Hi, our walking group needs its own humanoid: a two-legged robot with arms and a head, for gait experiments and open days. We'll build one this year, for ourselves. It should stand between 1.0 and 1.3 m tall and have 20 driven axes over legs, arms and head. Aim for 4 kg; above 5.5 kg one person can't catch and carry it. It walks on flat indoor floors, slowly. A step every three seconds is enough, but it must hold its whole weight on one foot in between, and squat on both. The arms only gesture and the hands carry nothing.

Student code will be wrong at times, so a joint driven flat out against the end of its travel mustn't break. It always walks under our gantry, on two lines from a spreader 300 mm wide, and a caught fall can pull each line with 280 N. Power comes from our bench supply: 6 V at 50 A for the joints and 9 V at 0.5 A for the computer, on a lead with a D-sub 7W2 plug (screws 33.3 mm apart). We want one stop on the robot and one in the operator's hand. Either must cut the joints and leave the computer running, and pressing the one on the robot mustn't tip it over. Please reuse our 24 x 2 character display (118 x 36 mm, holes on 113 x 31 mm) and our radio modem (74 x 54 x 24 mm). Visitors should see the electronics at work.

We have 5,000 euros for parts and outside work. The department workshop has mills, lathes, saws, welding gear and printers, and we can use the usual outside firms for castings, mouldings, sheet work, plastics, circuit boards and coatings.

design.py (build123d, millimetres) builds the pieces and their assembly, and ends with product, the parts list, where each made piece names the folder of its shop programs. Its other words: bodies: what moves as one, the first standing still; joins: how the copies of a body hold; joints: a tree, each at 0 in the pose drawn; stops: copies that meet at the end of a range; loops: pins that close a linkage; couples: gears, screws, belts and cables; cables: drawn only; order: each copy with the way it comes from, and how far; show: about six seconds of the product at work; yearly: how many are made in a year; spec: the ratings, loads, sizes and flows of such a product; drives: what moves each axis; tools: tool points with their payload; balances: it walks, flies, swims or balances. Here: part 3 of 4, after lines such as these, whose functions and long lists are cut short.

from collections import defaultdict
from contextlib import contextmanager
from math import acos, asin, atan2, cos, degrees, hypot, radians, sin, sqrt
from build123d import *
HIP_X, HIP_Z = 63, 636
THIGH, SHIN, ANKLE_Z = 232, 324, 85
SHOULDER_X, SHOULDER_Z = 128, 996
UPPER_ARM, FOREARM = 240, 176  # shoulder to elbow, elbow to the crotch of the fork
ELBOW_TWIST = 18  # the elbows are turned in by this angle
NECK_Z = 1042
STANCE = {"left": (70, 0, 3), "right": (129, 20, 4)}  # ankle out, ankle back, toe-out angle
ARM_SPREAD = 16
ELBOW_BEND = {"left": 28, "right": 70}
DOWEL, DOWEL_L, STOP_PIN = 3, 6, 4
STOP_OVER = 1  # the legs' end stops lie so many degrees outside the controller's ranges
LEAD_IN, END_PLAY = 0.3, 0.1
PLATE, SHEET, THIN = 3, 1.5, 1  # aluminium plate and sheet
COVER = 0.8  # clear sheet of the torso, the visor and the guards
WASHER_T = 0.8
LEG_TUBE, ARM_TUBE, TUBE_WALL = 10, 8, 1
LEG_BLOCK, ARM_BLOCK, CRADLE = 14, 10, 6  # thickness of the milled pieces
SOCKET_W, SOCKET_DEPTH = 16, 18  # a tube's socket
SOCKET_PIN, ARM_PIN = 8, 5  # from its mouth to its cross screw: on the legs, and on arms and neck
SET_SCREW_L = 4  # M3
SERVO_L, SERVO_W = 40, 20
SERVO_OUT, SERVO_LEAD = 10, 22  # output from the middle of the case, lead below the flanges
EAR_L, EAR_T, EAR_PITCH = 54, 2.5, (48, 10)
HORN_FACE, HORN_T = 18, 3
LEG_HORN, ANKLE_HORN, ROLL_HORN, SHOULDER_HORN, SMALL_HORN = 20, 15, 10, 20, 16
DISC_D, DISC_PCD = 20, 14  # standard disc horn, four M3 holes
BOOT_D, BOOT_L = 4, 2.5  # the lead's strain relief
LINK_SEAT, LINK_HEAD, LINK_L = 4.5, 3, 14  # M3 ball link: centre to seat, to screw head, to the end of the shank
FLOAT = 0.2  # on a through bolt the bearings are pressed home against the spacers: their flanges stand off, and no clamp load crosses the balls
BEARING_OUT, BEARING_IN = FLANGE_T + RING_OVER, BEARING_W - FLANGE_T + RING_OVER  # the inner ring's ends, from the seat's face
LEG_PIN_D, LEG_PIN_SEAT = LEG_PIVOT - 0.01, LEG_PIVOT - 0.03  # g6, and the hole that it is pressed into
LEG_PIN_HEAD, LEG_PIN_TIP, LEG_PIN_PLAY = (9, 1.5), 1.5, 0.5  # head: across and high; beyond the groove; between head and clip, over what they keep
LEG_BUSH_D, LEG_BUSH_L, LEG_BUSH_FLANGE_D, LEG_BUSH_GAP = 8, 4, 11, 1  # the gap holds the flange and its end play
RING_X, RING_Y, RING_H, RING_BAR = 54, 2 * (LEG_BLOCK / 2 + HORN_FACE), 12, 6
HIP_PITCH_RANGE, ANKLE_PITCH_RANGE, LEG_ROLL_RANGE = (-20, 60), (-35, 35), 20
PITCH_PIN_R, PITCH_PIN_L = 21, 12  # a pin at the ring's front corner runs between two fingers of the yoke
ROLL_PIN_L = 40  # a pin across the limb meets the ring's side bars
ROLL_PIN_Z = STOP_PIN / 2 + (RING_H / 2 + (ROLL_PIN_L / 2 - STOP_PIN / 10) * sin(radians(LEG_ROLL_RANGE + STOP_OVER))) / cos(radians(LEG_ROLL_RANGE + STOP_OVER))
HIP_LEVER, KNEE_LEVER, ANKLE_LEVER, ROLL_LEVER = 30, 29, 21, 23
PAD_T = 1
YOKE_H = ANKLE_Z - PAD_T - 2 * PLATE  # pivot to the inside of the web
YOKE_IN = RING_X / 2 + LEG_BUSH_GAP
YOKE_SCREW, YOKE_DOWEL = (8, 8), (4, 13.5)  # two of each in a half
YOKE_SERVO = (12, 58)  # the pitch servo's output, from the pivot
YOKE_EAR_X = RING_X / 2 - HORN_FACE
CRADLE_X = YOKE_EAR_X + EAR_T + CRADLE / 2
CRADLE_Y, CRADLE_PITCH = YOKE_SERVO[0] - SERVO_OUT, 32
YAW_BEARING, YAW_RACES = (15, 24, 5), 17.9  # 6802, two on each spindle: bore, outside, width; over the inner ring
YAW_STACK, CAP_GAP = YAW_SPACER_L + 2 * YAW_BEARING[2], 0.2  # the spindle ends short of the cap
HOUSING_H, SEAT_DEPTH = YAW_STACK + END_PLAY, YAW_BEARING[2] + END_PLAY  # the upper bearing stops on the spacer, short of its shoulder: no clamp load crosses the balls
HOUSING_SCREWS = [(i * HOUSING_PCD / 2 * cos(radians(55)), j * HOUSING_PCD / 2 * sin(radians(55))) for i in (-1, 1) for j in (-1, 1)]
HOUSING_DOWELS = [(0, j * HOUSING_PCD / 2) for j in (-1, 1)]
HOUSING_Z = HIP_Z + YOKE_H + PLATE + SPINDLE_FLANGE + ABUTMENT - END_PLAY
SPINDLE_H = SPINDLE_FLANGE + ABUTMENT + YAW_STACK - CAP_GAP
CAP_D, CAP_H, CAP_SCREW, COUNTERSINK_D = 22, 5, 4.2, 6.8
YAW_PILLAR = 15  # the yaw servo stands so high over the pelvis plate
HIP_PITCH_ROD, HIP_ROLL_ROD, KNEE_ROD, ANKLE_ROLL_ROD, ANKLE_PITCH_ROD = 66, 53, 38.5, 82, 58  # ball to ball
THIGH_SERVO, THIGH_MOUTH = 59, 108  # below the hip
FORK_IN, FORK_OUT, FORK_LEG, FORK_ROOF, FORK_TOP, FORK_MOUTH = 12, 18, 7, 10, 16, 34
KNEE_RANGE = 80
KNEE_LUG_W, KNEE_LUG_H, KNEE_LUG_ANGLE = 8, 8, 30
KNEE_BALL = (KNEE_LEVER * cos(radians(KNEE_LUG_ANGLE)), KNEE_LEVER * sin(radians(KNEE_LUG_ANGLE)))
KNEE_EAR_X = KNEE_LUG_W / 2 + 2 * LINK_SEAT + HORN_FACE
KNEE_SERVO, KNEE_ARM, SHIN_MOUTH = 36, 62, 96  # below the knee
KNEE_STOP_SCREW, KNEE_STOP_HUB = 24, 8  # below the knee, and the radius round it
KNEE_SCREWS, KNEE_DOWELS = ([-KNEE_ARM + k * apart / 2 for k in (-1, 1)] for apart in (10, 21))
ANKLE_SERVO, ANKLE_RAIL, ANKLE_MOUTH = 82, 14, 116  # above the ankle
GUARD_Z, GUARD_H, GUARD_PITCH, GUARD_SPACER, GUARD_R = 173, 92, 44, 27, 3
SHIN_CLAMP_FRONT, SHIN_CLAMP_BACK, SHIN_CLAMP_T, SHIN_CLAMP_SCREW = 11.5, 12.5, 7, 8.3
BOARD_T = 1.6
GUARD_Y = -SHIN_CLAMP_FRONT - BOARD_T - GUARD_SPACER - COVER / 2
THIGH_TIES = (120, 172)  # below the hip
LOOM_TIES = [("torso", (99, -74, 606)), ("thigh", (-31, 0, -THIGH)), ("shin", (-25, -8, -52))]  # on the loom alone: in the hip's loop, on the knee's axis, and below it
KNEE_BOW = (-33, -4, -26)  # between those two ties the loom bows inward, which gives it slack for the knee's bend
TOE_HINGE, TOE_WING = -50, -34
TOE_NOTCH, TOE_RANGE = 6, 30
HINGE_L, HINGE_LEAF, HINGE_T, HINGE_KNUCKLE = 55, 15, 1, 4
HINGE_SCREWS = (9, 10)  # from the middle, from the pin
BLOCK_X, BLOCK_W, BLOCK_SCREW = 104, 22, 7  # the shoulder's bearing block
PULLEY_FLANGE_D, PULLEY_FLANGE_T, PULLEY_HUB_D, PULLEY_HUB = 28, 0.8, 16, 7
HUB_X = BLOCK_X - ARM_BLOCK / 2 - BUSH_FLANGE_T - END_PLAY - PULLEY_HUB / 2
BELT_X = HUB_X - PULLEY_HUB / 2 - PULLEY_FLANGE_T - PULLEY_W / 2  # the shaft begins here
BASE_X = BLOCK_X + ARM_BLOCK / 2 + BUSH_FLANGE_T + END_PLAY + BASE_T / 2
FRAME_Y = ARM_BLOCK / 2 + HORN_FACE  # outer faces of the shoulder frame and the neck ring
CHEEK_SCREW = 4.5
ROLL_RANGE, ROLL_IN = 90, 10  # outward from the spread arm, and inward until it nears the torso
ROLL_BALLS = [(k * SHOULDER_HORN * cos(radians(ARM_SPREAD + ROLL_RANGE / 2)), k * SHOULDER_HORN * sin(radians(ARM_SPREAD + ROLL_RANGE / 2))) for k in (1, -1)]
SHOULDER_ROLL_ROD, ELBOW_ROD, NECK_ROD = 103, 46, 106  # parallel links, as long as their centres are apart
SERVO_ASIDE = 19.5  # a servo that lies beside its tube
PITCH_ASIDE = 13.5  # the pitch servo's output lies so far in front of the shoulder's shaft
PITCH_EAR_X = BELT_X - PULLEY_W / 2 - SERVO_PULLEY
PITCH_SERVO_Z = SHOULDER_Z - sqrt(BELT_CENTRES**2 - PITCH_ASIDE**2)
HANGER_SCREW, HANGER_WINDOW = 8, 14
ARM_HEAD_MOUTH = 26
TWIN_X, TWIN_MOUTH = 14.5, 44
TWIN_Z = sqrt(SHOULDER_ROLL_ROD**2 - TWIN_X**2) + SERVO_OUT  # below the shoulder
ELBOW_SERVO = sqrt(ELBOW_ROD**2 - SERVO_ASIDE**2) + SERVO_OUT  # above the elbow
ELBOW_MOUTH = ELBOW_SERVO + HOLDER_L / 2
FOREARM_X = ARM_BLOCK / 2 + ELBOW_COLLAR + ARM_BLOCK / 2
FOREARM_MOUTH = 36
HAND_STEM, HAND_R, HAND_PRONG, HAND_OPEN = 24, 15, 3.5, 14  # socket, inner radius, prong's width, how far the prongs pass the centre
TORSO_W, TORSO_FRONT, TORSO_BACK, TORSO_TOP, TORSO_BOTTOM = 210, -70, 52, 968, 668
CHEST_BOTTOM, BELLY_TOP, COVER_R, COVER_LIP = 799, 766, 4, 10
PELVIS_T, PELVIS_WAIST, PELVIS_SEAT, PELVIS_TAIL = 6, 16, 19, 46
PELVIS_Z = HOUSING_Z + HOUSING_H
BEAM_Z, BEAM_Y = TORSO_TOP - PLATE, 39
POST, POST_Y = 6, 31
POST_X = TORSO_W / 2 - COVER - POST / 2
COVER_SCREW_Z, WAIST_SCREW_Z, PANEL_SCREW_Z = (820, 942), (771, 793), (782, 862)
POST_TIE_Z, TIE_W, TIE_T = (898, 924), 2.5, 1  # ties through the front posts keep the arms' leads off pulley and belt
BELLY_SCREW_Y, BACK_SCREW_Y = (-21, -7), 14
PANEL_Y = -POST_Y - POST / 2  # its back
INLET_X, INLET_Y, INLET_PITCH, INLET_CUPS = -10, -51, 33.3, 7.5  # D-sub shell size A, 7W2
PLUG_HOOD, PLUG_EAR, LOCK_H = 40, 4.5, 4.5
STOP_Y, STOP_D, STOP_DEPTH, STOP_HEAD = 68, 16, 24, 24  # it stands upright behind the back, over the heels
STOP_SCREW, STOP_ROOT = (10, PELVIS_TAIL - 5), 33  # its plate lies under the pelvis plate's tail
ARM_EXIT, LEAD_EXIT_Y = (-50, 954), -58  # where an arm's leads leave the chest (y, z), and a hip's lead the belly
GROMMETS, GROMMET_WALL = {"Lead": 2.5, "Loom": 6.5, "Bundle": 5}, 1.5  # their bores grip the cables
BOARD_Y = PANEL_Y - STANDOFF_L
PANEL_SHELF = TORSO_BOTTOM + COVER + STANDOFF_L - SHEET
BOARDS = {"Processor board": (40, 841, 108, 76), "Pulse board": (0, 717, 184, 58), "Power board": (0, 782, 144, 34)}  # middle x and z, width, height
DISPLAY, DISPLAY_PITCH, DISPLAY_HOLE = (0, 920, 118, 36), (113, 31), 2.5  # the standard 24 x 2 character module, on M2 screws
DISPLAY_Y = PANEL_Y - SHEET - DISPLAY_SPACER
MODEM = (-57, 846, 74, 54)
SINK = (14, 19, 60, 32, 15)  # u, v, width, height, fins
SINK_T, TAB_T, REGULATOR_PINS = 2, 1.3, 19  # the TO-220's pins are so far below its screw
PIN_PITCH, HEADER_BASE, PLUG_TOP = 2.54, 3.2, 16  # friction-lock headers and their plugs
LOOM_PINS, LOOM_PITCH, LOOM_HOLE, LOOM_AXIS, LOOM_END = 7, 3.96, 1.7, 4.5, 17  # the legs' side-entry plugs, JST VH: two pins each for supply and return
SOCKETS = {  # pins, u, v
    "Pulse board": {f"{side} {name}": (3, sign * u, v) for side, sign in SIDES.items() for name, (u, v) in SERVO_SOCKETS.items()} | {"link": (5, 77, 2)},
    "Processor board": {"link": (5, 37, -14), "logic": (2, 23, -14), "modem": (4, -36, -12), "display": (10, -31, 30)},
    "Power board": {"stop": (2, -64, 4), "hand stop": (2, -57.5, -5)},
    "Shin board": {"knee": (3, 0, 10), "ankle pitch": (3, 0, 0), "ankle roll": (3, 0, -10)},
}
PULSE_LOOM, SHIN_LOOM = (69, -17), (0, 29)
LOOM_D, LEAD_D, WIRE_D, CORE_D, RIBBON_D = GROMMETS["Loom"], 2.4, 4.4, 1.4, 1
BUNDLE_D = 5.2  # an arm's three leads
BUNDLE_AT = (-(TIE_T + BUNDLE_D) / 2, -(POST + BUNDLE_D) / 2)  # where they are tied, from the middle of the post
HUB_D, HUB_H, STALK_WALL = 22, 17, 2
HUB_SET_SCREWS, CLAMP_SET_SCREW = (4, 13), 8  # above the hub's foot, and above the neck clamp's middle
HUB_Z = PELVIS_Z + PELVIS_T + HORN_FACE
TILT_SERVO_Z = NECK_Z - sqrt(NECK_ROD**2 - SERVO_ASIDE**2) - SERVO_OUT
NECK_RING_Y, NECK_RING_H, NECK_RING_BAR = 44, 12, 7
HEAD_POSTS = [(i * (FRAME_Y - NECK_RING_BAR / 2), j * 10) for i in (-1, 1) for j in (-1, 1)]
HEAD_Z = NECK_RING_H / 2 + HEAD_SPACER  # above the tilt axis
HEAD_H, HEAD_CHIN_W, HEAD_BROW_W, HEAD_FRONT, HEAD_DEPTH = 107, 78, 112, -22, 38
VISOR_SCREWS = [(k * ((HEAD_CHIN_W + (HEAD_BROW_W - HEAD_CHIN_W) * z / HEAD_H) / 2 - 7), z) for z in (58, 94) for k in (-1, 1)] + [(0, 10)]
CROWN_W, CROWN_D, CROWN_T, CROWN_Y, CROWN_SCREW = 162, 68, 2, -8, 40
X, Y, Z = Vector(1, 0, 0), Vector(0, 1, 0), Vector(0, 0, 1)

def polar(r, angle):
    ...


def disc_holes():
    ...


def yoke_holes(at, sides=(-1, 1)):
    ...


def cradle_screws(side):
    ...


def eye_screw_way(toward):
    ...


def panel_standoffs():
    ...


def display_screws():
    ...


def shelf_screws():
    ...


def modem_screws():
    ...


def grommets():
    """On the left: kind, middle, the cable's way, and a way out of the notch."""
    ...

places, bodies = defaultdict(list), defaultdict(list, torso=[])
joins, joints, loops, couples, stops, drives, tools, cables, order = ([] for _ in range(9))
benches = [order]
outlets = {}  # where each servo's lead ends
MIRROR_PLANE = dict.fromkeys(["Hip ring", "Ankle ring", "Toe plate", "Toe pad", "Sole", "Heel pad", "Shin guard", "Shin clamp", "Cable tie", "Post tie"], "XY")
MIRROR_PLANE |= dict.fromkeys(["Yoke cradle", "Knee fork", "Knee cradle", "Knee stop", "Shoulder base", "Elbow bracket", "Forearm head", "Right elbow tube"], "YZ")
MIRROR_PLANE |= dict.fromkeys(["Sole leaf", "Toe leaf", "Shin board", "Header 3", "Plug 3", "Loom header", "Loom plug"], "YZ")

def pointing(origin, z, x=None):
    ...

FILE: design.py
class Side:
    """Places copies as for the robot's left (+x); the right side takes their mirror images."""

    def __init__(self, name="", sign=1):
        self.name, self.sign = name, sign

    def named(self, thing):
        return thing if thing == "torso" else f"{self.name} {thing}".strip()

    def point(self, frame, at=(0, 0, 0)):
        p = (frame * Pos(at)).position
        return Vector(self.sign * p.X, p.Y, p.Z)

    def way(self, frame, along):
        return self.point(frame, along) - self.point(frame)

    def put(self, piece, body, place):
        x, y, z = (self.way(place, v) for v in (X, Y, Z))
        x, z = {"XZ": (x, z), "YZ": (y.cross(z), z), "XY": (x, x.cross(y))}[MIRROR_PLANE.get(piece, "XZ")]
        places[piece].append(pointing(self.point(place), z, x))
        copy = f"{piece}-{len(places[piece])}"
        bodies[self.named(body)].append(copy)
        return copy

    def step(self, copies, frame, *moves):
        """One step of the assembly: the copies come in against the moves, which lead outward from their place."""
        path = [self.way(frame, move) for move in moves]
        benches[-1].append({"put": copies} | ({"path": path} if len(path) > 1 else {"from": path[0].normalized(), "travel": path[0].length} if path else {}))
        return copies

    def fit(self, piece, body, place, *moves):
        return self.step([self.put(piece, body, place)], place, *moves)[0]

    def fasten(self, piece, body, frame, spots, way, travel=25):
        """Screws, nuts or spacers at the spots, with their z along way, from which they come."""
        return self.step([self.put(piece, body, frame * pointing(at, way)) for at in spots], frame, way * travel)

    @contextmanager
    def aside(self, name, frame, *moves):
        """What is fitted inside is built on the bench, and then brought in as one."""
        benches.append([])
        yield
        steps = benches.pop()
        benches[-1].append({"group": self.named(name), "steps": steps})
        self.step(["@" + self.named(name)], frame, *moves)

    def hinge(self, name, on, moves, frame, axis, span=None, posed=0, **more):
        joint = {"name": self.named(name), "type": "hinge", "on": self.named(on), "moves": self.named(moves),
                 "at": self.point(frame), "axis": self.way(frame, axis) * self.sign}
        joints.append(joint | ({"range": [round(end - posed, 1) for end in span]} if span else {}) | more)

    def end_stops(self, joint, span, posed, *between):
        stops.extend({"joint": self.named(joint), "at": round(end + k * STOP_OVER - posed, 1), "between": between} for k, end in zip((-1, 1), span))

    def servo(self, kind, body, horn_body, place, turn, *moves):
        """A servo with its horn turned by turn."""
        outlets[self.named(horn_body).removesuffix(" horn")] = self.at(body, place, (SERVO_L / 2 - SERVO_OUT + BOOT_L, 0, -SERVO_LEAD), -X)
        return self.step([self.put(f"{kind} servo", body, place), self.put(f"{kind} horn", horn_body, place * Rot(Z=turn))], place, *moves)

    def ear_screws(self, body, place, *moves, under=False):
        """A servo's four screws, from above its flanges, or from under them."""
        screws = [self.put("Button screw M3x8", body, place * pointing((x, y, 0 if under else EAR_T), -Z if under else Z)) for x, y in EAR_SPOTS]
        self.step(screws, place, *moves or [Z * (-45 if under else 45)])

    def press(self, piece, body, seat, frame, spots, way, travel=25):
        """Pins pressed into their seat."""
        pins = self.fasten(piece, body, frame, spots, way, travel)
        joins.extend([pin, seat, "press"] for pin in pins)
        return pins[0]

    def drive(self, joint, pair, stall, speed):
        drives.append({"joint": self.named(joint), "by": pair, "rated": round(RUNNING * stall, 2), "peak": stall, "speed": speed, "brake": False})

    def pivot(self, fork_body, seats, body, frame, axis):
        """A tube head stands in its frame. Its spacers go in through the empty seats, the bearings are pressed home against them, and the bolt follows, tightened to 2 N m."""
        for k, seat in zip((-1, 1), seats):
            self.fit("Long spacer", body, frame * pointing(axis * (k * ARM_BLOCK / 2), axis * k), Z * 25)
            place = frame * pointing(axis * (k * (FRAME_Y + FLOAT)), axis * k)
            rings = self.step([self.put("Bearing outer ring", fork_body, place), self.put("Bearing inner ring", body, place)], place, Z * 10)
            joins.append([rings[0], seat, "press"])
        self.bolt("Cap screw M4x55", "Lock nut M4", body, frame, axis, FRAME_Y + FLOAT + BEARING_OUT)

    def bushes(self, body, seat, frame, spots):
        """Leg bushes, pressed in from inside a fork, so that their flanges face the pivot's middle."""
        for at in spots:
            inward = -at.normalized()
            bush, = self.step([self.put("Leg bush", body, frame * pointing(at, inward))], frame, inward * 8, -Z * 20)
            joins.append([bush, seat, "press"])

    def pin(self, kind, body, frame, head, along, clip_from, *moves):
        """A pivot pin that runs from its head along a direction, and its clip."""
        pin, = self.step([self.put(f"{kind} pivot pin", body, frame * pointing(head, -along))], frame, -along * (PIN_GRIPS[kind] + 5), *moves)
        self.fit("E-clip 4", body, frame * pointing(head + along * PIN_GRIPS[kind], along, -clip_from), -X * 10)
        return pin

    def set_screw(self, body, frame, at, way, shaft):
        """Its tip bears on a shaft whose middle is at."""
        self.fasten(f"Set screw M3x{SET_SCREW_L}", body, frame, [Vector(at) + way * (shaft / 2 + SET_SCREW_L)], way, 10)

    def board(self, name, body, frame, looms=(), sink=False):
        """A board with its headers soldered on; frame is its origin."""
        face, parts = frame * Pos(0, 0, BOARD_T), []
        with self.aside(name.lower(), frame, Z * 30):
            laminate = self.fit(name, body, frame)
            sockets = {key: (f"Header {pins}", f"Plug {pins}", face * Pos(u, v), Z) for key, (pins, u, v) in SOCKETS[name].items()}
            sockets |= {k: ("Loom header", "Loom plug", face * place, Y) for k, place in enumerate(looms)}
            headers = self.step([self.put(header, body, place) for header, _, place, _ in sockets.values()], frame, Z * 20)
            if sink:
                seat = face * Pos(SINK[:2])
                self.fit("Heat sink", body, seat, Z * 20)
                parts.append(self.fit("Regulator", body, seat, Z * 20))
                self.bolt("Button screw M3x10", "Lock nut M3", body, seat, Z, (SINK_T + TAB_T + BOARD_T) / 2, Z * (SINK_T + TAB_T - BOARD_T) / 2)
        joins.extend([part, laminate, "solder"] for part in headers + parts)
        return [(header, *socket[1:]) for header, (key, socket) in zip(headers, sockets.items()) if "spare" not in str(key)]

    def plug_in(self, body, sockets):
        for header, plug, place, way in sockets:
            joins.append([self.fit(plug, body, place, way * 12), header, "press"])  # held by its contacts and the header's friction lock

    def at(self, body, frame, at, way=None):
        """A point on a cable's way."""
        return [self.named(body), self.point(frame, at), way and self.way(frame, way)]

    def bolt(self, piece, nut, body, frame, axis, half, middle=(0, 0, 0)):
        """A bolt from the axis's side with a lock nut, over a grip of twice half."""
        self.fasten(piece, body, frame, [Vector(middle) + axis * half], axis, 2 * half + 15)
        self.fasten(nut, body, frame, [Vector(middle) - axis * half], -axis, 12)


class Linkage:
    """A servo that works a joint through its horn and a push rod with two ball links. lever: the far ball's seat, z out of it."""

    def __init__(self, side, name, kind, body, servo, lever_body, lever, length, hand):
        self.side, self.name, self.kind, self.body, self.place, self.lever_body, self.length = side, name, kind, body, servo, lever_body, length
        self.far = lever * Pos(0, 0, LINK_SEAT)
        ball, r = (servo.inverse() * self.far).position, HORNS[kind]
        reach = hypot(ball.X, ball.Y)
        self.turn = degrees(atan2(ball.Y, ball.X) + hand * acos((r * r + reach * reach - length * length) / (2 * r * reach)))
        self.near = servo * Rot(Z=self.turn) * Pos(r, 0, HORN_FACE + LINK_SEAT)

    def fit_servo(self, *moves, under=False):
        pair = self.side.servo(self.kind, self.body, f"{self.name} horn", self.place, self.turn, *moves)
        self.side.ear_screws(self.body, self.place, *[Z * 10, Y * -30] if abs(self.turn) < 50 and not under else [], under=under)
        return pair

    def fit_rod(self, *moves):
        side, horn, rod = self.side, f"{self.name} horn", f"{self.name} rod"
        along, axis = (self.far.position - self.near.position).normalized(), Plane(self.near).z_dir
        size, link = rod_size(self.length), "Leg link" if self.kind in ("Leg", "Ankle", "Roll") else "Link"
        with side.aside(rod, self.place, *moves or [Z * 20]):
            side.fit(f"Push rod {size}", rod, pointing(self.near.position + along * (self.length + size) / 2, along))
            for body, ball, inward in ((horn, self.near, along), (self.lever_body, self.far, -along)):
                side.fit("Thin nut M3", rod, pointing(ball.position + inward * LINK_L, inward), -Z * 12)
                side.step([side.put(f"{link} eye", rod, pointing(ball.position, axis, inward)), side.put(f"{link} ball", body, ball)], Pos(), inward * -15)
        for body, ball in ((horn, self.near), (self.lever_body, self.far)):  # with threadlocker, like every tapped screw that is clear of the plastics
            side.fasten("Button screw M3x12", body, ball, [(0, 0, LINK_HEAD)], Z, 15)
        side.hinge(horn, self.body, horn, self.place, Z)
        side.hinge(rod, horn, rod, self.near, Z)
        loops.append({"between": [side.named(rod), side.named(self.lever_body)], "at": side.point(self.far), "axis": side.way(self.far, Z)})


PIN_GRIPS = {kind: grip + LEG_PIN_PLAY for kind, grip in (("Pitch", RING_BAR + LEG_BUSH_GAP + LEG_BUSH_L), ("Roll", RING_Y), ("Knee", 2 * FORK_OUT))}
HORNS = {"Leg": LEG_HORN, "Ankle": ANKLE_HORN, "Roll": ROLL_HORN, "Shoulder": SHOULDER_HORN, "Small": SMALL_HORN}
EAR_SPOTS = [(-SERVO_OUT + i * EAR_PITCH[0] / 2, j * EAR_PITCH[1] / 2) for i in (-1, 1) for j in (-1, 1)]
LEG_TORQUE, STRONG_STALL, SMALL_STALL = 3.2, 1.2, 0.5  # stall torques at 6 V, N m
RUNNING = 0.6  # the share of it that a servo holds for the seconds of a step; hobby servos have no continuous rating
LEG_RATIO, ROLL_RATIO = 1.4, 2.2  # the least that the legs' linkages give anywhere in their range; the hip's roll has the shorter horn
LEG_STALL, ROLL_STALL = round(LEG_TORQUE * LEG_RATIO, 1), round(LEG_TORQUE * ROLL_RATIO, 1)
FAST, SLOW, ROLL_SPEED = 300, 120, 100  # degrees a second: direct, and on the mean through a leg's linkage and through the hip roll's
ROLL_SPAN = (-LEG_ROLL_RANGE, LEG_ROLL_RANGE)


def rod_size(length):
    """The threaded rod for a link of that length: it goes 6 to 8.5 into each eye."""
    return int((length - 2 * LINK_L + 17) // 5 * 5)


def leg_angles(out, back, yaw):
    """Hip pitch, hip roll and knee that bring the ankle to its place."""
    to = Vector(out - HIP_X, back, ANKLE_Z - HIP_Z).rotate(Axis.Z, -yaw)
    knee = acos((to.length**2 - THIGH**2 - SHIN**2) / (2 * THIGH * SHIN))
    down = THIGH + SHIN * cos(knee)
    roll = asin(to.X / down)
    return degrees(atan2(SHIN * sin(knee), down * cos(roll)) - atan2(to.Y, -to.Z)), degrees(roll), degrees(knee)


def build_yoke(side, body, frame, base, outer_half, more_screws=()):
    """Both halves are dowelled and screwed to their base. The inner one carries the pitch servo's cradle."""
    side.press("Dowel 3x6", body, base, frame * Pos(0, 0, YOKE_H + DOWEL_L), yoke_holes(YOKE_DOWEL), -Z)
    with side.aside(f"{body} bracket", frame, -Z * 30):
        side.bushes(body, side.fit("Yoke half", body, frame * Rot(Z=180)), frame, [-X * YOKE_IN])
        side.fit("Yoke cradle", body, frame * Pos(-CRADLE_X, CRADLE_Y, YOKE_SERVO[1]), Y * 60)
        side.fasten("Button screw M3x10", body, frame * Pos(0, 0, YOKE_H + PLATE), cradle_screws(-1), Z)
    with side.aside(f"{body} stop half", frame, -Z * 30):
        stop_half = side.fit(outer_half, body, frame)
        side.bushes(body, stop_half, frame, [X * YOKE_IN])
    side.fasten("Button screw M3x6", body, frame * Pos(0, 0, YOKE_H), [*yoke_holes(YOKE_SCREW), *more_screws], -Z, 100)
    return stop_half


def pitch_linkage(side, name, kind, body, frame, ring_body, ring_frame, lever_y, length):
    servo = frame * pointing((-YOKE_EAR_X, *YOKE_SERVO), -X, Y)
    return Linkage(side, name, kind, body, servo, ring_body, ring_frame * pointing((-RING_X / 2, lever_y, 0), -X), length, -1)


def gimbal(side, body, frame, away):
    """A ring with its roll bushes and its stop pin slides into its yoke from the front. Two pins are pressed through it from inside, up to their heads, into the yoke's bushes."""
    with side.aside(body, frame, -Y * 60):
        ring_copy = side.fit(body.capitalize(), body, frame)
        side.bushes(body, ring_copy, frame, [Y * (k * (RING_Y / 2 - RING_BAR)) for k in (-1, 1)])
        stop_pin = side.press("Pitch stop pin", body, ring_copy, frame, [(YOKE_IN + PLATE - PITCH_PIN_L, -PITCH_PIN_R, 0)], X)
    for way in (-X, X):
        joins.append([side.pin("Pitch", body, frame, way * (RING_X / 2 - RING_BAR), way, away, away * 20), ring_copy, "press"])
    return ring_copy, stop_pin


def roll_limb(side, piece, body, frame, pin_z):
    """A thigh head or shin end. Its stop pin is pressed through the solid neck on the bench, until it meets a setting block that centres it."""
    with side.aside(piece.lower(), frame, -Z * 40):
        limb = side.fit(piece, body, frame)
        return limb, side.press("Roll stop pin", body, limb, frame, [(-ROLL_PIN_L / 2, 0, pin_z)], X, ROLL_PIN_L)


def roll_pivot(side, body, frame, toward):
    """One pin slips through the ring's bushes, two spacers and the limb, where a set screw locks it."""
    for way in (-Y, Y):
        side.step([side.put("Roll spacer", body, frame * pointing(way * (LEG_BLOCK / 2), way))], frame, Z * (toward * 20))
    side.pin("Roll", body, frame, -Y * (RING_Y + LEG_PIN_PLAY) / 2, Y, Z * toward)
    side.set_screw(body, frame, (0, 0, 0), eye_screw_way(toward), LEG_PIN_D)


def clamp_tube(side, body, frame, tube_copy, sockets):
    for socket, z in sockets:
        side.bolt("Button screw M3x22", "Lock nut M3", body, frame, X, SOCKET_W / 2, (0, 0, z))
        joins.append([tube_copy, socket, "clamp"])

def build_hip_yaw(side, yoke, yaw):
    """The leg stands in two bearings. The servo above them only turns it, by two dogs that slide in the spindle's cap."""
    def bearing(z, way):
        place = housing * Pos(0, 0, z)
        outer, _ = side.step([side.put("Yaw bearing outer ring", "torso", place), side.put("Yaw bearing inner ring", "hip yoke", place)], place, way * 15)
        joins.append([outer, seat, "press"])

    housing, deck = Pos(HIP_X, 0, HOUSING_Z), Pos(HIP_X, 0, PELVIS_Z + PELVIS_T)
    spindle_foot = yoke * Pos(0, 0, YOKE_H + PLATE)
    cap = spindle_foot * Pos(0, 0, SPINDLE_H + CAP_GAP)
    servo = deck * pointing(Z * (YAW_PILLAR + EAR_T), -Z, X)
    with side.aside("hip yoke", yoke, -Z * 40):  # each bearing is pressed by its outer ring alone; the inner rings slip onto the spindle by hand
        stop_half = build_yoke(side, "hip yoke", yoke, side.fit("Yaw spindle", "hip yoke", spindle_foot), "Hip stop half")
        with side.aside("yaw housing", housing, Z * 35):
            seat = side.fit("Yaw housing", "torso", housing)
            bearing(END_PLAY, -Z)
            side.press("Dowel 3x6", "torso", seat, housing * Pos(0, 0, HOUSING_H - DOWEL_L / 2), HOUSING_DOWELS, Z)
        side.fit("Yaw spacer", "hip yoke", housing * Pos(0, 0, SEAT_DEPTH), Z * 25)
        bearing(HOUSING_H - YAW_BEARING[2], Z)
        side.fit("Yaw cap", "hip yoke", cap, Z * 20)
        side.fasten("Countersunk screw M3x10", "hip yoke", cap, [(k * CAP_SCREW, 0, CAP_H) for k in (-1, 1)], Z)
    side.fasten("Button screw M3x12", "torso", deck, HOUSING_SCREWS, Z)
    side.fasten("Pillar", "torso", deck, EAR_SPOTS, Z)
    with side.aside("yaw drive", deck, Z * 40):
        side.drive("hip yaw", side.servo("Yaw", "torso", "hip yoke", servo, 45 - yaw), STRONG_STALL, FAST)
        side.fasten("Cap screw M3x5", "hip yoke", servo * Rot(Z=-yaw), [(0, k * DISC_PCD / 2, HORN_FACE) for k in (-1, 1)], Z)
    side.ear_screws("torso", servo, under=True)
    side.hinge("hip yaw", "torso", "hip yoke", yoke, Z, (-30, 30), yaw)
    return stop_half


def build_leg(side):
    out, back, yaw = STANCE[side.name]
    pitch, roll, knee = leg_angles(out, back, yaw)
    yoke = Pos(HIP_X, 0, HIP_Z) * Rot(Z=yaw)
    hip = yoke * Rot(X=-pitch)
    thigh = hip * Rot(Y=-roll)
    fork = thigh * Pos(0, 0, -THIGH)
    shin = fork * Rot(X=knee)
    shin_end = shin * Pos(0, 0, -SHIN)
    up = Z.rotate(Axis.Z, -yaw).rotate(Axis.X, pitch).rotate(Axis.Y, roll).rotate(Axis.X, -knee)
    ankle_roll, ankle_pitch = degrees(atan2(up.X, up.Z)), degrees(asin(up.Y))
    ankle = shin_end * Rot(Y=ankle_roll)
    foot = ankle * Rot(X=-ankle_pitch)
    floor, foot_yoke = foot * Pos(0, 0, -ANKLE_Z), foot * Rot(X=180)

    # hip yaw and pitch
    stop_half = build_hip_yaw(side, yoke, yaw)
    link = pitch_linkage(side, "hip pitch", "Leg", "hip yoke", yoke, "hip ring", hip, HIP_LEVER, HIP_PITCH_ROD)
    side.drive("hip pitch", link.fit_servo(Y * 90, under=True), LEG_STALL, SLOW)
    hip_ring, pin = gimbal(side, "hip ring", hip, -Z)
    side.hinge("hip pitch", "hip yoke", "hip ring", hip, -X, HIP_PITCH_RANGE, pitch)
    side.end_stops("hip pitch", HIP_PITCH_RANGE, pitch, pin, stop_half)
    link.fit_rod()

    # hip roll and thigh
    link = Linkage(side, "hip roll", "Roll", "thigh", thigh * pointing((0, LEG_BLOCK / 2, SERVO_OUT - THIGH_SERVO), Y, Z),
                   "hip ring", hip * pointing((ROLL_LEVER, RING_Y / 2, 0), Y), HIP_ROLL_ROD, 1)
    thigh_head, pin = roll_limb(side, "Thigh head", "thigh", thigh, -ROLL_PIN_Z)
    roll_pivot(side, "thigh", thigh, -1)
    side.drive("hip roll", link.fit_servo(Z * 45), ROLL_STALL, ROLL_SPEED)
    side.hinge("hip roll", "hip ring", "thigh", thigh, -Y, ROLL_SPAN, roll)
    side.end_stops("hip roll", ROLL_SPAN, roll, pin, hip_ring)
    link.fit_rod()
    thigh_tube = side.fit("Thigh tube", "thigh", fork * Pos(0, 0, FORK_MOUTH - SOCKET_DEPTH), -Z * 30)
    with side.aside("knee fork", fork, -Z * 30):
        knee_fork = side.fit("Knee fork", "thigh", fork)
        side.bushes("thigh", knee_fork, fork, [X * (k * FORK_IN) for k in (-1, 1)])
    clamp_tube(side, "thigh", thigh, thigh_tube, [(thigh_head, SOCKET_PIN - THIGH_MOUTH), (knee_fork, FORK_MOUTH - SOCKET_PIN - THIGH)])

    # knee and shin
    link = Linkage(side, "knee", "Leg", "shin", shin * pointing((KNEE_EAR_X, 0, -KNEE_SERVO), -X, -Y),
                   "thigh", fork * pointing((KNEE_LUG_W / 2, *KNEE_BALL), X), KNEE_ROD, 1)
    with side.aside("shin head", shin, -Z * 40):
        shin_head = side.fit("Shin head", "shin", shin)
        ears = side.fit("Knee stop", "shin", shin * Pos(-(SOCKET_W + PLATE) / 2, 0, 0), -X * 10)
        side.fasten("Button screw M3x10", "shin", shin, [(-SOCKET_W / 2 - PLATE, 0, -KNEE_STOP_SCREW)], -X)
        side.press("Dowel 3x6", "shin", shin_head, shin, [(KNEE_EAR_X - DOWEL_L / 2, 0, z) for z in KNEE_DOWELS], X)
    side.pin("Knee", "shin", shin, X * (FORK_OUT + LEG_PIN_PLAY / 2), -X, -Z)
    side.set_screw("shin", shin, (0, 0, 0), -Y, LEG_PIN_D)
    with side.aside("knee drive", shin, X * 50):
        side.fit("Knee cradle", "shin", shin * Pos(KNEE_EAR_X + CRADLE / 2, 0, 0))
        side.drive("knee", link.fit_servo(Y * 30), LEG_STALL, SLOW)
    side.fasten("Button screw M4x12", "shin", shin, [(KNEE_EAR_X + CRADLE, 0, z) for z in KNEE_SCREWS], X)
    side.hinge("knee", "thigh", "shin", shin, X, (0, KNEE_RANGE), knee)
    side.end_stops("knee", (0, KNEE_RANGE), knee, ears, knee_fork)
    link.fit_rod(-X * 40)
    shin_tube = side.fit("Shin tube", "shin", shin_end * Pos(0, 0, ANKLE_MOUTH - SOCKET_DEPTH), -Z * 30)
    guard = shin * Pos(0, 0, -GUARD_Z)
    for k in (1, -1):
        collar = guard * Pos(0, 0, k * GUARD_PITCH / 2)
        joins.append([side.fit("Shin clamp", "shin", collar, -Z * 90), shin_tube, "clamp"])
        side.fasten("Button screw M3x12", "shin", collar, [(LEG_BLOCK / 2, SHIN_CLAMP_SCREW, 0)], X)
    end_piece, roll_pin = roll_limb(side, "Shin end", "shin", shin_end, ROLL_PIN_Z)
    clamp_tube(side, "shin", shin, shin_tube, [(shin_head, SOCKET_PIN - SHIN_MOUTH), (end_piece, ANKLE_MOUTH - SOCKET_PIN - SHIN)])

    # foot and ankle, built on the bench
    link = pitch_linkage(side, "ankle pitch", "Ankle", "foot", foot_yoke, "ankle ring", ankle, -ANKLE_LEVER, ANKLE_PITCH_ROD)
    plates, pads = floor * Pos(0, 0, PAD_T + PLATE / 2), floor * Pos(0, 0, PAD_T / 2)
    pin = floor * Pos(0, TOE_HINGE, PAD_T + PLATE + HINGE_KNUCKLE / 2)
    with side.aside("foot", shin_end, -Z * 40):
        sole = side.fit("Sole", "foot", plates)
        stop_half = build_yoke(side, "foot", foot_yoke, sole, "Ankle stop half", cradle_screws(1))
        leaves = side.step([side.put("Sole leaf", "foot", pin), side.put("Toe leaf", "toe", pin * Rot(Z=180))], pin, Z * 20)
        side.fasten("Button screw M3x4", "foot", pin, [(k * HINGE_SCREWS[0], HINGE_SCREWS[1], HINGE_T - HINGE_KNUCKLE / 2) for k in (-1, 1)], Z)
        toe = side.fit("Toe plate", "toe", plates, -Z * 10)
        side.fasten("Button screw M3x4", "toe", pin, [(k * HINGE_SCREWS[0], -HINGE_SCREWS[1], HINGE_T - HINGE_KNUCKLE / 2) for k in (-1, 1)], Z)
        joins.append([side.fit("Heel pad", "foot", pads, -Z * 10), sole, "glue"])
        joins.append([side.fit("Toe pad", "toe", pads, -Z * 10), toe, "glue"])
        pitch_pair = link.fit_servo(Y * 90, under=True)
        ankle_ring, pitch_pin = gimbal(side, "ankle ring", ankle, Z)
        side.hinge("ankle roll", "shin", "ankle ring", ankle, Y, ROLL_SPAN, ankle_roll)
        side.end_stops("ankle roll", ROLL_SPAN, ankle_roll, ankle_ring, roll_pin)
        side.hinge("ankle pitch", "ankle ring", "foot", foot, -X, ANKLE_PITCH_RANGE, ankle_pitch)
        side.end_stops("ankle pitch", ANKLE_PITCH_RANGE, ankle_pitch, stop_half, pitch_pin)
        link.fit_rod()
    roll_pivot(side, "shin", shin_end, 1)
    link = Linkage(side, "ankle roll", "Ankle", "shin", shin_end * pointing((SERVO_OUT, LEG_BLOCK / 2, ANKLE_SERVO), Y, X),
                   "ankle ring", ankle * pointing((ROLL_LEVER, RING_Y / 2, 0), Y), ANKLE_ROLL_ROD, -1)
    side.drive("ankle roll", link.fit_servo(Z * 45), LEG_STALL, SLOW)
    side.drive("ankle pitch", pitch_pair, LEG_STALL, SLOW)
    link.fit_rod()
    side.hinge("toe", "foot", "toe", pin, -X, (0, TOE_RANGE), holds_by=leaves, lifted=True)  # in a step the toe lies flat and the heel rises
    stops.extend([{"joint": side.named("toe"), "at": 0, "between": [toe, sole]}, {"joint": side.named("toe"), "at": TOE_RANGE, "between": leaves}])

    # shin board and guard
    spots = [(0, 0, k * GUARD_PITCH / 2) for k in (-1, 1)]
    shin_board = guard * pointing((0, -SHIN_CLAMP_FRONT, 0), -Y, X)
    side.plug_in("shin", side.board("Shin board", "shin", shin_board, [Pos(SHIN_LOOM)]))
    side.fasten("Guard spacer", "shin", guard * Pos(0, -SHIN_CLAMP_FRONT - BOARD_T, 0), spots, -Y)
    side.fit("Shin guard", "shin", guard, Vector(-1, -1, 0) * 70)
    side.fasten("Cap screw M3x35", "shin", guard * Pos(0, GUARD_Y - COVER / 2, 0), spots, -Y, 40)
    for z in THIGH_TIES:
        tie = side.put("Cable tie", "thigh", thigh * Pos(0, 0, -z))
        benches[-1].append({"put": [tie], "in_place": "tied"})
        joins.append([tie, thigh_tube, "clamp"])
    return yoke, thigh, shin, shin_board, shin_end, foot


def cross_screw_at(side, body, frame, z, way, *clamped):
    """clamped: the tube or shaft, and the slit piece that the screw draws shut on it."""
    side.fasten("Button screw M3x16", body, frame, [way * (SOCKET_W / 2) + Z * z], way, 20)
    if clamped:
        joins.append([*clamped, "clamp"])


def build_arm(side):
    bend = ELBOW_BEND[side.name]
    shoulder = Pos(SHOULDER_X, 0, SHOULDER_Z)
    arm = shoulder * Rot(Y=-ARM_SPREAD)
    twin = arm * Pos(0, 0, -TWIN_Z)
    elbow = arm * Pos(0, 0, -UPPER_ARM) * Rot(Z=-ELBOW_TWIST)
    forearm = elbow * Pos(FOREARM_X, 0, 0) * Rot(X=-bend)
    hand = forearm * Pos(0, 0, -FOREARM)

    # shoulder pitch
    block, base = (Pos(x, 0, SHOULDER_Z) for x in (BLOCK_X, BASE_X))
    shaft, output = pointing((BELT_X, 0, SHOULDER_Z), X, Z), Vector(PITCH_EAR_X, -PITCH_ASIDE, PITCH_SERVO_Z)
    servo = pointing(output, X, Z)
    with side.aside("shoulder block", block, Z * 20):
        seat = side.fit("Shoulder block", "torso", block)
        for k in (-1, 1):
            joins.append([side.fit("Bush", "torso", block * pointing(X * (k * ARM_BLOCK / 2), X * k), Z * 10), seat, "press"])
    side.fasten("Button screw M3x10", "torso", Pos(BLOCK_X, 0, BEAM_Z), [(0, k * BLOCK_SCREW, 0) for k in (-1, 1)], -Z, 15)
    shaft_copy = side.fit("Shoulder shaft", "shoulder", shaft, Z * 35)
    pulley = side.fit("Shoulder pulley", "shoulder", shaft, -Z * 20)
    for piece, way in (("Set screw M3x8", X), ("Set screw M3x4", Y * side.sign)):  # the long one enters the shaft's cross hole, the short one takes up the play
        side.fasten(piece, "shoulder", shaft, [way * (PULLEY_HUB_D / 2) + Z * (HUB_X - BELT_X)], way, 15)
    base_copy = side.fit("Shoulder base", "shoulder", base, X * 15)
    cross_screw_at(side, "shoulder", base, 0, Z, shaft_copy, base_copy)
    with side.aside("pitch drive", Pos(), -Y * 60):
        side.fit("Servo hanger", "torso", Pos(output - Vector(CRADLE / 2, 0, SERVO_OUT)))
        pair = side.servo("Pitch", "torso", "shoulder pitch horn", servo, 0, Z * 45)
        side.ear_screws("torso", servo)
    belt = side.put("Belt", "torso", pointing((BELT_X, 0, SHOULDER_Z), X, (0, output.Y, output.Z - SHOULDER_Z)))
    benches[-1].append({"put": [belt], "in_place": "threaded"})
    side.fasten("Button screw M3x10", "torso", Pos(PITCH_EAR_X - CRADLE / 2, -PITCH_ASIDE, TORSO_TOP), [(0, k * HANGER_SCREW, 0) for k in (-1, 1)], Z)
    side.hinge("shoulder pitch", "torso", "shoulder", shoulder, -X, (-80, 80))
    side.hinge("shoulder pitch horn", "torso", "shoulder pitch horn", servo, -Z)
    side.drive("shoulder pitch", pair, STRONG_STALL, FAST)
    couples.append({"follows": side.named("shoulder pitch horn"), "drive": side.named("shoulder pitch"), "between": [pair[1], pulley], "belt": belt})

    # shoulder roll: two servos work in tandem on opposite levers
    cheeks = []
    for k in (1, -1):
        cheeks.append(side.fit("Shoulder cheek", "shoulder", shoulder * Pos(0, k * (FRAME_Y - PLATE / 2), 0), Y * (k * 20)))
        side.fasten("Button screw M3x10", "shoulder", base, [(0, k * FRAME_Y, j * CHEEK_SCREW) for j in (-1, 1)], Y * k)
    head = side.fit("Tube head", "upper arm", arm, X * 40)
    side.pivot("shoulder", cheeks, "upper arm", arm, -Y)
    upper = side.fit("Upper arm tube", "upper arm", twin * Pos(0, 0, TWIN_MOUTH - SOCKET_DEPTH), -Z * 30)
    holder = side.fit("Twin holder", "upper arm", twin, -Z * 30)
    lower = side.fit(f"{side.name.title()} elbow tube", "upper arm", arm * Pos(0, 0, ELBOW_MOUTH - SOCKET_DEPTH - UPPER_ARM), -Z * 30)
    for z, *clamped in ((ARM_PIN - ARM_HEAD_MOUTH, upper, head), (TWIN_MOUTH - ARM_PIN - TWIN_Z, upper, holder), (ARM_PIN - TWIN_MOUTH - TWIN_Z, lower, holder)):
        cross_screw_at(side, "upper arm", arm, z, X, *clamped)
    side.hinge("shoulder roll", "shoulder", "upper arm", arm, -Y, (-ROLL_IN, ROLL_RANGE))
    pairs = []
    for name, k, (x, z) in zip(("outer roll", "inner roll"), (1, -1), ROLL_BALLS):
        link = Linkage(side, name, "Shoulder", "upper arm", twin * pointing((k * TWIN_X, ARM_BLOCK / 2, SERVO_OUT), Y, Z),
                       "shoulder", shoulder * pointing((x, FRAME_Y, z), Y), SHOULDER_ROLL_ROD, k)
        pairs.append(link.fit_servo(Y * (k * 22), Z * 45))
        link.fit_rod()
    side.drive("shoulder roll", pairs[0], STRONG_STALL, FAST)

    # elbow and forearm
    link = Linkage(side, "elbow", "Small", "upper arm", elbow * pointing((ARM_BLOCK / 2, -SERVO_ASIDE, ELBOW_SERVO - SERVO_OUT), X, -Z),
                   "forearm", forearm * pointing((ARM_BLOCK / 2, 0, SMALL_HORN), X), ELBOW_ROD, 1)
    bracket = side.fit("Elbow bracket", "upper arm", elbow, -Z * 35)
    cross_screw_at(side, "upper arm", elbow, ELBOW_MOUTH - ARM_PIN, Y, lower, bracket)
    side.drive("elbow", link.fit_servo(-Y * 30), SMALL_STALL, FAST)
    side.fit("Elbow sleeve", "upper arm", elbow * pointing(X * (ARM_BLOCK / 2), X), Z * 20)
    head = side.fit("Forearm head", "forearm", forearm, X * 20)
    side.fasten("Washer M4", "upper arm", elbow, [X * (FRAME_Y + END_PLAY)], X)
    side.fasten("Button screw M4x30", "upper arm", elbow, [X * (FRAME_Y + END_PLAY + WASHER_T)], X, 35)
    side.hinge("elbow", "upper arm", "forearm", forearm, -X, (0, 110), bend)
    link.fit_rod()
    forearm_tube = side.fit("Forearm tube", "forearm", hand * Pos(0, 0, HAND_STEM - SOCKET_DEPTH) * Rot(Z=90), -Z * 30)
    fork = side.fit("Fork hand", "forearm", hand, -Z * 30)
    cross_screw_at(side, "forearm", forearm, ARM_PIN - FOREARM_MOUTH, Y, forearm_tube, head)
    cross_screw_at(side, "forearm", hand, HAND_STEM - ARM_PIN, X, forearm_tube, fork)
    tools.append({"on": fork, "at": side.point(hand, (0, 0, -HAND_R)), "payload_kg": 0})
    return arm, elbow


def build_frame(side):
    """Posts, neck drives and shoulder beam on the pelvis plate."""
    posts = [(i * POST_X, j * POST_Y, 0) for i in (-1, 1) for j in (-1, 1)]
    deck = Pos(0, 0, PELVIS_Z + PELVIS_T)
    pair = side.servo("Pan", "torso", "neck", deck * Rot(Z=-90), 0, Z * 45)
    side.ear_screws("torso", deck * Rot(Z=-90))
    side.fit("Stalk hub", "neck", Pos(0, 0, HUB_Z) * Rot(Z=90), Z * 20)
    side.fasten("Button screw M3x20", "neck", Pos(0, 0, HUB_Z + HUB_H), disc_holes(), Z)
    stalk = side.fit("Neck stalk", "neck", Pos(0, 0, HUB_Z), Z * 30)
    side.fasten("Button screw M3x22", "neck", Pos(0, 0, HUB_Z + HUB_H / 2), [Y * (HUB_D / 2)], Y)
    for z in HUB_SET_SCREWS:
        side.set_screw("neck", Pos(), (0, 0, HUB_Z + z), -X, ARM_TUBE)
    clamp = Pos(0, 0, TILT_SERVO_Z) * Rot(Z=180)
    side.fit("Neck clamp", "neck", clamp, Z * 150)
    cross_screw_at(side, "neck", clamp, 0, Y)
    side.set_screw("neck", clamp, (0, 0, CLAMP_SET_SCREW), Y, ARM_TUBE)
    link = Linkage(side, "neck tilt", "Small", "neck", pointing((ARM_BLOCK / 2, SERVO_ASIDE, TILT_SERVO_Z + SERVO_OUT), X, Z),
                   "head", pointing((FRAME_Y, -SMALL_HORN, NECK_Z), X), NECK_ROD, 1)
    side.hinge("neck pan", "torso", "neck", deck, Z, (-60, 60))
    side.drive("neck pan", pair, SMALL_STALL, FAST)
    side.drive("neck tilt", link.fit_servo(-Y * 30), SMALL_STALL, FAST)
    post_copies = side.step([side.put("Tie post", "torso", deck * Pos(at)) for at in posts], deck, Z * 20)
    side.fasten("Button screw M3x12", "torso", Pos(0, 0, PELVIS_Z), posts, -Z)
    with side.aside("beam", deck, Z * 90):
        beam = side.fit("Shoulder beam", "torso", Pos(0, 0, BEAM_Z))
        joins.append([side.fit("Bush", "torso", Pos(0, 0, TORSO_TOP), Z * 10), beam, "press"])
    side.fasten("Button screw M3x10", "torso", Pos(0, 0, TORSO_TOP), [at for at in posts if at[1] < 0], Z)
    for k in (-1, 1):  # the tether pulls straight on the rear posts; its two lines rise to a spreader 300 wide, clear of the head
        side.fit("Tether eye", "torso", Pos(k * POST_X, POST_Y, TORSO_TOP), Z * 15)
    return link, stalk, {at[0] / POST_X: post for at, post in zip(posts, post_copies) if at[1] < 0}


def build_head(side, link, stalk):
    neck = Pos(0, 0, NECK_Z)
    head = neck * Pos(0, 0, HEAD_Z)
    eye = side.fit("Tube head", "neck", neck * Rot(Z=90), Z * 30)
    cross_screw_at(side, "neck", neck, ARM_PIN - ARM_HEAD_MOUTH, Y, stalk, eye)
    side.pivot("head", [side.fit("Neck ring", "head", neck, Z * 30)] * 2, "neck", neck, X)
    side.hinge("neck tilt", "neck", "head", neck, X, (-25, 25))
    link.fit_rod(Vector(NECK_Z - TILT_SERVO_Z - SERVO_OUT, SERVO_ASIDE, 0) * 1.3)
    side.fasten("Head spacer", "head", neck * Pos(0, 0, NECK_RING_H / 2), HEAD_POSTS, Z)
    side.fit("Head frame", "head", head, Z * 20)
    side.fasten("Button screw M3x20", "head", head * Pos(0, 0, THIN), HEAD_POSTS, Z)
    side.fit("Visor", "head", head, -Y * 20)
    for x, z in VISOR_SCREWS:
        side.bolt("Button screw M3x8", "Lock nut M3", "head", head, -Y, (THIN + COVER) / 2, (x, HEAD_FRONT + (THIN - COVER) / 2, z))
    side.fit("Crown plate", "head", head * Pos(0, 0, HEAD_H), Z * 20)
    for k in (-1, 1):
        side.bolt("Button screw M3x8", "Lock nut M3", "head", head, Z, (THIN + CROWN_T) / 2, (k * CROWN_SCREW, 0, HEAD_H + (CROWN_T - THIN) / 2))


def facing_front(x, y, z):
    return pointing((x, y, z), -Y, X)


def board_frame(name):
    return facing_front(BOARDS[name][0], BOARD_Y, BOARDS[name][1])


def build_electrics(side, arm_posts):
    """The panel is loaded on the bench; the covers close over it."""
    front, world = PANEL_Y - SHEET, Pos()
    looms = [Pos(k * PULSE_LOOM[0], PULSE_LOOM[1]) * Rot(Z=180) for k in (-1, 1)]
    with side.aside("panel", world, -Y * 50):
        panel = side.fit("Board panel", "torso", Pos(0, PANEL_Y, 0))
        standoffs = side.step([side.put("Standoff", "torso", facing_front(x, PANEL_Y, z)) for x, z in panel_standoffs()], world, Y * 15)
        hanging = side.step([side.put("Standoff", "torso", pointing((x, y, PANEL_SHELF + SHEET), -Z)) for x, y in shelf_screws()], world, Z * 8)
        joins.extend([standoff, panel, "press"] for standoff in standoffs + hanging)
        inlet = Pos(INLET_X, INLET_Y, PANEL_SHELF + SHEET)
        side.fit("Supply inlet", "torso", inlet, Z * 15)
        side.fasten("Screw lock", "torso", inlet, [(k * INLET_PITCH / 2, 0, -SHEET) for k in (-1, 1)], -Z)
        sockets = [one for name in BOARDS for one in side.board(name, "torso", board_frame(name), looms if name == "Pulse board" else (), name == "Processor board")]
        side.fasten("Button screw M3x6", "torso", world, [(x, BOARD_Y - BOARD_T, z) for x, z in panel_standoffs()], -Y)
        side.fasten("Display spacer", "torso", world, [(x, front, z) for x, z in display_screws()], -Y)
        side.step([side.put(piece, "torso", facing_front(DISPLAY[0], DISPLAY_Y, DISPLAY[1])) for piece in ("Display board", "Display glass")], world, -Y * 30)
        for piece, y, way in (("Cap screw M2x10", DISPLAY_Y - BOARD_T, -Y), ("Nut M2", PANEL_Y, Y)):
            side.fasten(piece, "torso", world, [(x, y, z) for x, z in display_screws()], way)
        side.step([side.put(piece, "torso", facing_front(MODEM[0], front, MODEM[1])) for piece in ("Radio modem", "Modem plug")], world, -Y * 30)
        side.fasten("Button screw M3x6", "torso", world, [(x, PANEL_Y, z) for x, z in modem_screws()], Y)
    side.fasten("Button screw M3x6", "torso", world, [(k * POST_X, front, z) for k in (-1, 1) for z in PANEL_SCREW_Z], -Y)
    side.plug_in("torso", sockets)
    for arm, post in arm_posts:
        for z in POST_TIE_Z:
            tie = arm.put("Post tie", "torso", Pos(POST_X, -POST_Y, z))
            order.append({"put": [tie], "in_place": "tied"})
            joins.append([tie, post, "tie"])
    for cover in ("Chest cover", "Waist band", "Belly cover"):
        side.fit(cover, "torso", world, -Y * 80)
    for k in (-1, 1):
        for kind, at, through, way_out in grommets():
            side.step([side.put(f"{kind} grommet", "torso", pointing((k * at[0], *at[1:]), through))], world, way_out)
    under = Pos(0, 0, PELVIS_Z - PLATE)
    with side.aside("stop", world, Y * 50):
        side.fit("Stop plate", "torso", under)
        side.fit("Stop button", "torso", Pos(0, STOP_Y, PELVIS_Z), Z * 35)
        side.fasten("Stop button nut", "torso", under, [(0, STOP_Y)], -Z, 30)
    side.fasten("Button screw M3x8", "torso", under, [(k * STOP_SCREW[0], STOP_SCREW[1]) for k in (-1, 1)], -Z)
    side.fit("Back cover", "torso", world, Y * 70)
    spots = [(j * POST_Y, z) for j in (-1, 1) for z in COVER_SCREW_Z] + [(-POST_Y, z) for z in WAIST_SCREW_Z]
    spots += [(y, PELVIS_Z + PELVIS_T / 2) for y in (*BELLY_SCREW_Y, BACK_SCREW_Y)]
    for k in (-1, 1):
        side.fasten("Button screw M3x6", "torso", world, [(k * TORSO_W / 2, y, z) for y, z in spots], X * k, 8)
    side.fasten("Button screw M3x6", "torso", Pos(0, 0, TORSO_BOTTOM), shelf_screws(), -Z)
    side.fit("Supply plug", "torso", inlet, -Z * 15)
    side.fasten("Button screw M3x8", "torso", inlet, [(k * INLET_PITCH / 2, 0, -SHEET - LOCK_H - PLUG_EAR) for k in (-1, 1)], -Z, 35)


# ================================================================ cables
LEAD, LOOM, PALE, RED, BLACK = "#d9533a plastic", "#dcae9e plastic", "#e4dfcf plastic", "red plastic", "black plastic"
BOARD_FACE = BOARD_Y - BOARD_T
TURN = 8  # the radius of a lead's bends


def cable(d, finish, *points):
    """Where a point has no direction, the cable runs smoothly from the point before to the one after."""
    for before, point, after in zip(points[:1] + points, points, points[1:] + points[-1:]):
        point[2] = point[2] or sum((chord.normalized() for chord in (point[1] - before[1], after[1] - point[1]) if chord.length), Vector())
    cables.append({"d": d, "finish": finish, "through": [[body, at, way.normalized()] for body, at, way in points]})


def plug_end(board_name, socket):
    x, z, _, _ = BOARDS[board_name]
    _, u, v = SOCKETS[board_name][socket]
    return Vector(x + u, BOARD_FACE - PLUG_TOP, z + v)


def out_of_plug(end, toward):
    """A lead leaves its plug forward, and bends toward a direction along the board."""
    return [["torso", end, -Y], ["torso", end + (toward - Y) * TURN, toward]]


def through_panel(side, socket):
    """A servo's lead turns over the pulse board's upper edge, and goes back through the panel."""
    end = plug_end("Pulse board", side.named(socket))
    return [*out_of_plug(end, Z), ["torso", end + Z * 2 * TURN, Y], ["torso", Vector(end.X, PANEL_Y - SHEET, end.Z + 2 * TURN + 1), Y]]


def through_grommet(side, kind, aside=(0, 0, 0)):
    """Straight through a grommet, from the inside."""
    at, way = next((Vector(at) + aside, -Z if through == Z else X) for name, at, through, _ in grommets() if name == kind)
    return [side.at("torso", Pos(), at + way * (k * (COVER / 2 + GROMMET_WALL)), way) for k in (-1, 1)]


def wire_leg(side, yoke, thigh, shin, shin_board, shin_end, foot):
    def on(body, frame, *points):
        return [side.at(body, frame, at) for at in points]

    def from_shin_board(socket, toward):
        _, u, v = SOCKETS["Shin board"][socket]
        end = Vector(u, v, BOARD_T + PLUG_TOP)
        return [side.at("shin", shin_board, end, Z), side.at("shin", shin_board, end + (toward.normalized() + Z) * TURN, toward)]

    world, tie = Pos(), -(LEG_TUBE + LOOM_D) / 2 - 0.5
    cable(LEAD_D, LEAD, *through_panel(side, "hip yaw"), *on("torso", world, (74, -23, 765), (87, -14, 781), (86, -3, 789)), outlets[side.named("hip yoke")])
    cable(LEAD_D, LEAD, *through_panel(side, "hip pitch"), *on("torso", world, (85, -22, 757), (91, 0, 758), (86, 24, 757), (74, 39, 738)),
          *on("hip yoke", yoke, (6, 41, 78), (11, 34, 61)), outlets[side.named("hip pitch")])
    cable(LEAD_D, PALE, *out_of_plug(plug_end("Pulse board", side.named("hip roll")), -Z), *through_grommet(side, "Lead"),
          *on("torso", world, (44, -66, 642), (38, -62, 614)), *on("thigh", thigh, (-16, -40, -30), (-3, -19, -24)), outlets[side.named("hip roll")])
    x, z = PULSE_LOOM[0], BOARDS["Pulse board"][1] + PULSE_LOOM[1] - LOOM_END
    frames = {"torso": world, "thigh": thigh, "shin": shin}
    at_hip, at_knee, at_calf = (side.at(body, frames[body], at, -Z) for body, at in LOOM_TIES)
    cable(LOOM_D, LOOM, side.at("torso", world, (x, BOARD_FACE - LOOM_AXIS, z), -Z), *through_grommet(side, "Loom"), at_hip, *on("thigh", thigh, (20, -42, -76)),
          *(side.at("thigh", thigh, (0, tie, -z), -Z) for z in THIGH_TIES), at_knee, *on("shin", shin, KNEE_BOW), at_calf,
          side.at("shin", shin_board, (SHIN_LOOM[0], SHIN_LOOM[1] + LOOM_END, BOARD_T + LOOM_AXIS), -Y))
    order.append({"put": [side.put("Loom tie", body, frames[body] * Pos(at) * Rot(Z=180)) for body, at in LOOM_TIES], "in_place": "tied"})
    cable(LEAD_D, LEAD, *from_shin_board("knee", X + Y * 1.2), *on("shin", shin, (9, -27, -124), (16, -13, -104), (28, 9, -87), (46, 31, -64), (54, 38, -35)),
          *on("shin", shin, (59, 24, -12), (60, 2, -4), (57, -16, -12), (53, -21, -27)), outlets[side.named("knee")])
    cable(LEAD_D, LEAD, *from_shin_board("ankle roll", X - Y), *on("shin", shin_end, (11, -21, 117), (25, -17, 99), (29, -15, 87)), outlets[side.named("ankle roll")])
    cable(LEAD_D, LEAD, *from_shin_board("ankle pitch", -X - Y), *on("shin", shin_end, (-10, -29, 125), (-9, -32, 88), (-5, -60, 62)),
          *on("foot", foot, (1, -80, 18), (8, -70, -26), (12, -44, -54)), outlets[side.named("ankle pitch")])


def wire_arm(side, arm, elbow):
    def on(body, frame, *points):
        return [side.at(body, frame, at) for at in points]

    def to_arm(socket, k):
        """In front of the boards to the torso's corner, up the front of the post in its ties, out through the grommet, and down in front of the arm."""
        def rising(*points, way=Z):
            return [side.at("torso", world, aside + at, way) for at in points]

        aside = Vector(*polar((BUNDLE_D - LEAD_D) / 2, 150 + 120 * k))  # the three lie in a triangle
        end, level = plug_end("Pulse board", f"left {socket}"), BELLY_TOP - 3.5 - 2.6 * k
        x, y, (exit_y, exit_z) = POST_X + BUNDLE_AT[0], BUNDLE_AT[1] - POST_Y, ARM_EXIT
        return [*out_of_plug(plug_end("Pulse board", side.named(socket)), Z), *(side.at("torso", world, (u, end.Y - TURN, level), X) for u in (end.X + 12, 80)),
                side.at("torso", world, (91 + 1.5 * k, -55.5, level + 2), X + Y + Z / 2), *rising((x + 1, -47, 778), (x + 1, -42, 810), (x + 1, -42, 870)),
                *rising(*((x, y, z) for z in POST_TIE_Z), (x - 5, exit_y + 3, exit_z - 10)), *through_grommet(side, "Bundle", aside.rotate(Axis.Y, 90)),
                side.at("torso", world, aside.rotate(Axis.Y, 140) * 1.2 + (TORSO_W / 2 + 13, exit_y - 1, exit_z - 6), X - Z * 1.2)]

    def slack_loop(k):
        """A roll servo's lead hangs in a loop that is long enough for the shoulder's whole range."""
        return on("upper arm", arm, (3 * k, -60, -85), (4 * k, -60, -114), (6 * k, -49, -126), (9 * k, -38, -114), (13 * k, -38, -90), (TWIN_X * k, -28, -79))

    world = Pos()
    curl = [Vector(1.5 * k - 3, -56, -152) - Y.rotate(Axis.X, 90 * k) * 13 for k in range(5)]  # the elbow lead's slack
    cable(LEAD_D, LEAD, *through_panel(side, "shoulder pitch"), *on("torso", world, (35, -23, 772), (32, -27, 850), (26, -26, 922), (35, -22, 938)),
          outlets[side.named("shoulder pitch")])
    cable(LEAD_D, LEAD, *to_arm("outer roll", 0), *slack_loop(1), outlets[side.named("outer roll")])
    cable(LEAD_D, LEAD, *to_arm("inner roll", 2), *slack_loop(-1), outlets[side.named("inner roll")])
    cable(LEAD_D, LEAD, *to_arm("elbow", 1), *on("upper arm", arm, (0, -67, -85), (-3, -72, -130), *curl),
          *on("upper arm", elbow, (-9, -42, 42), (-13, -32, 22)), outlets[side.named("elbow")])
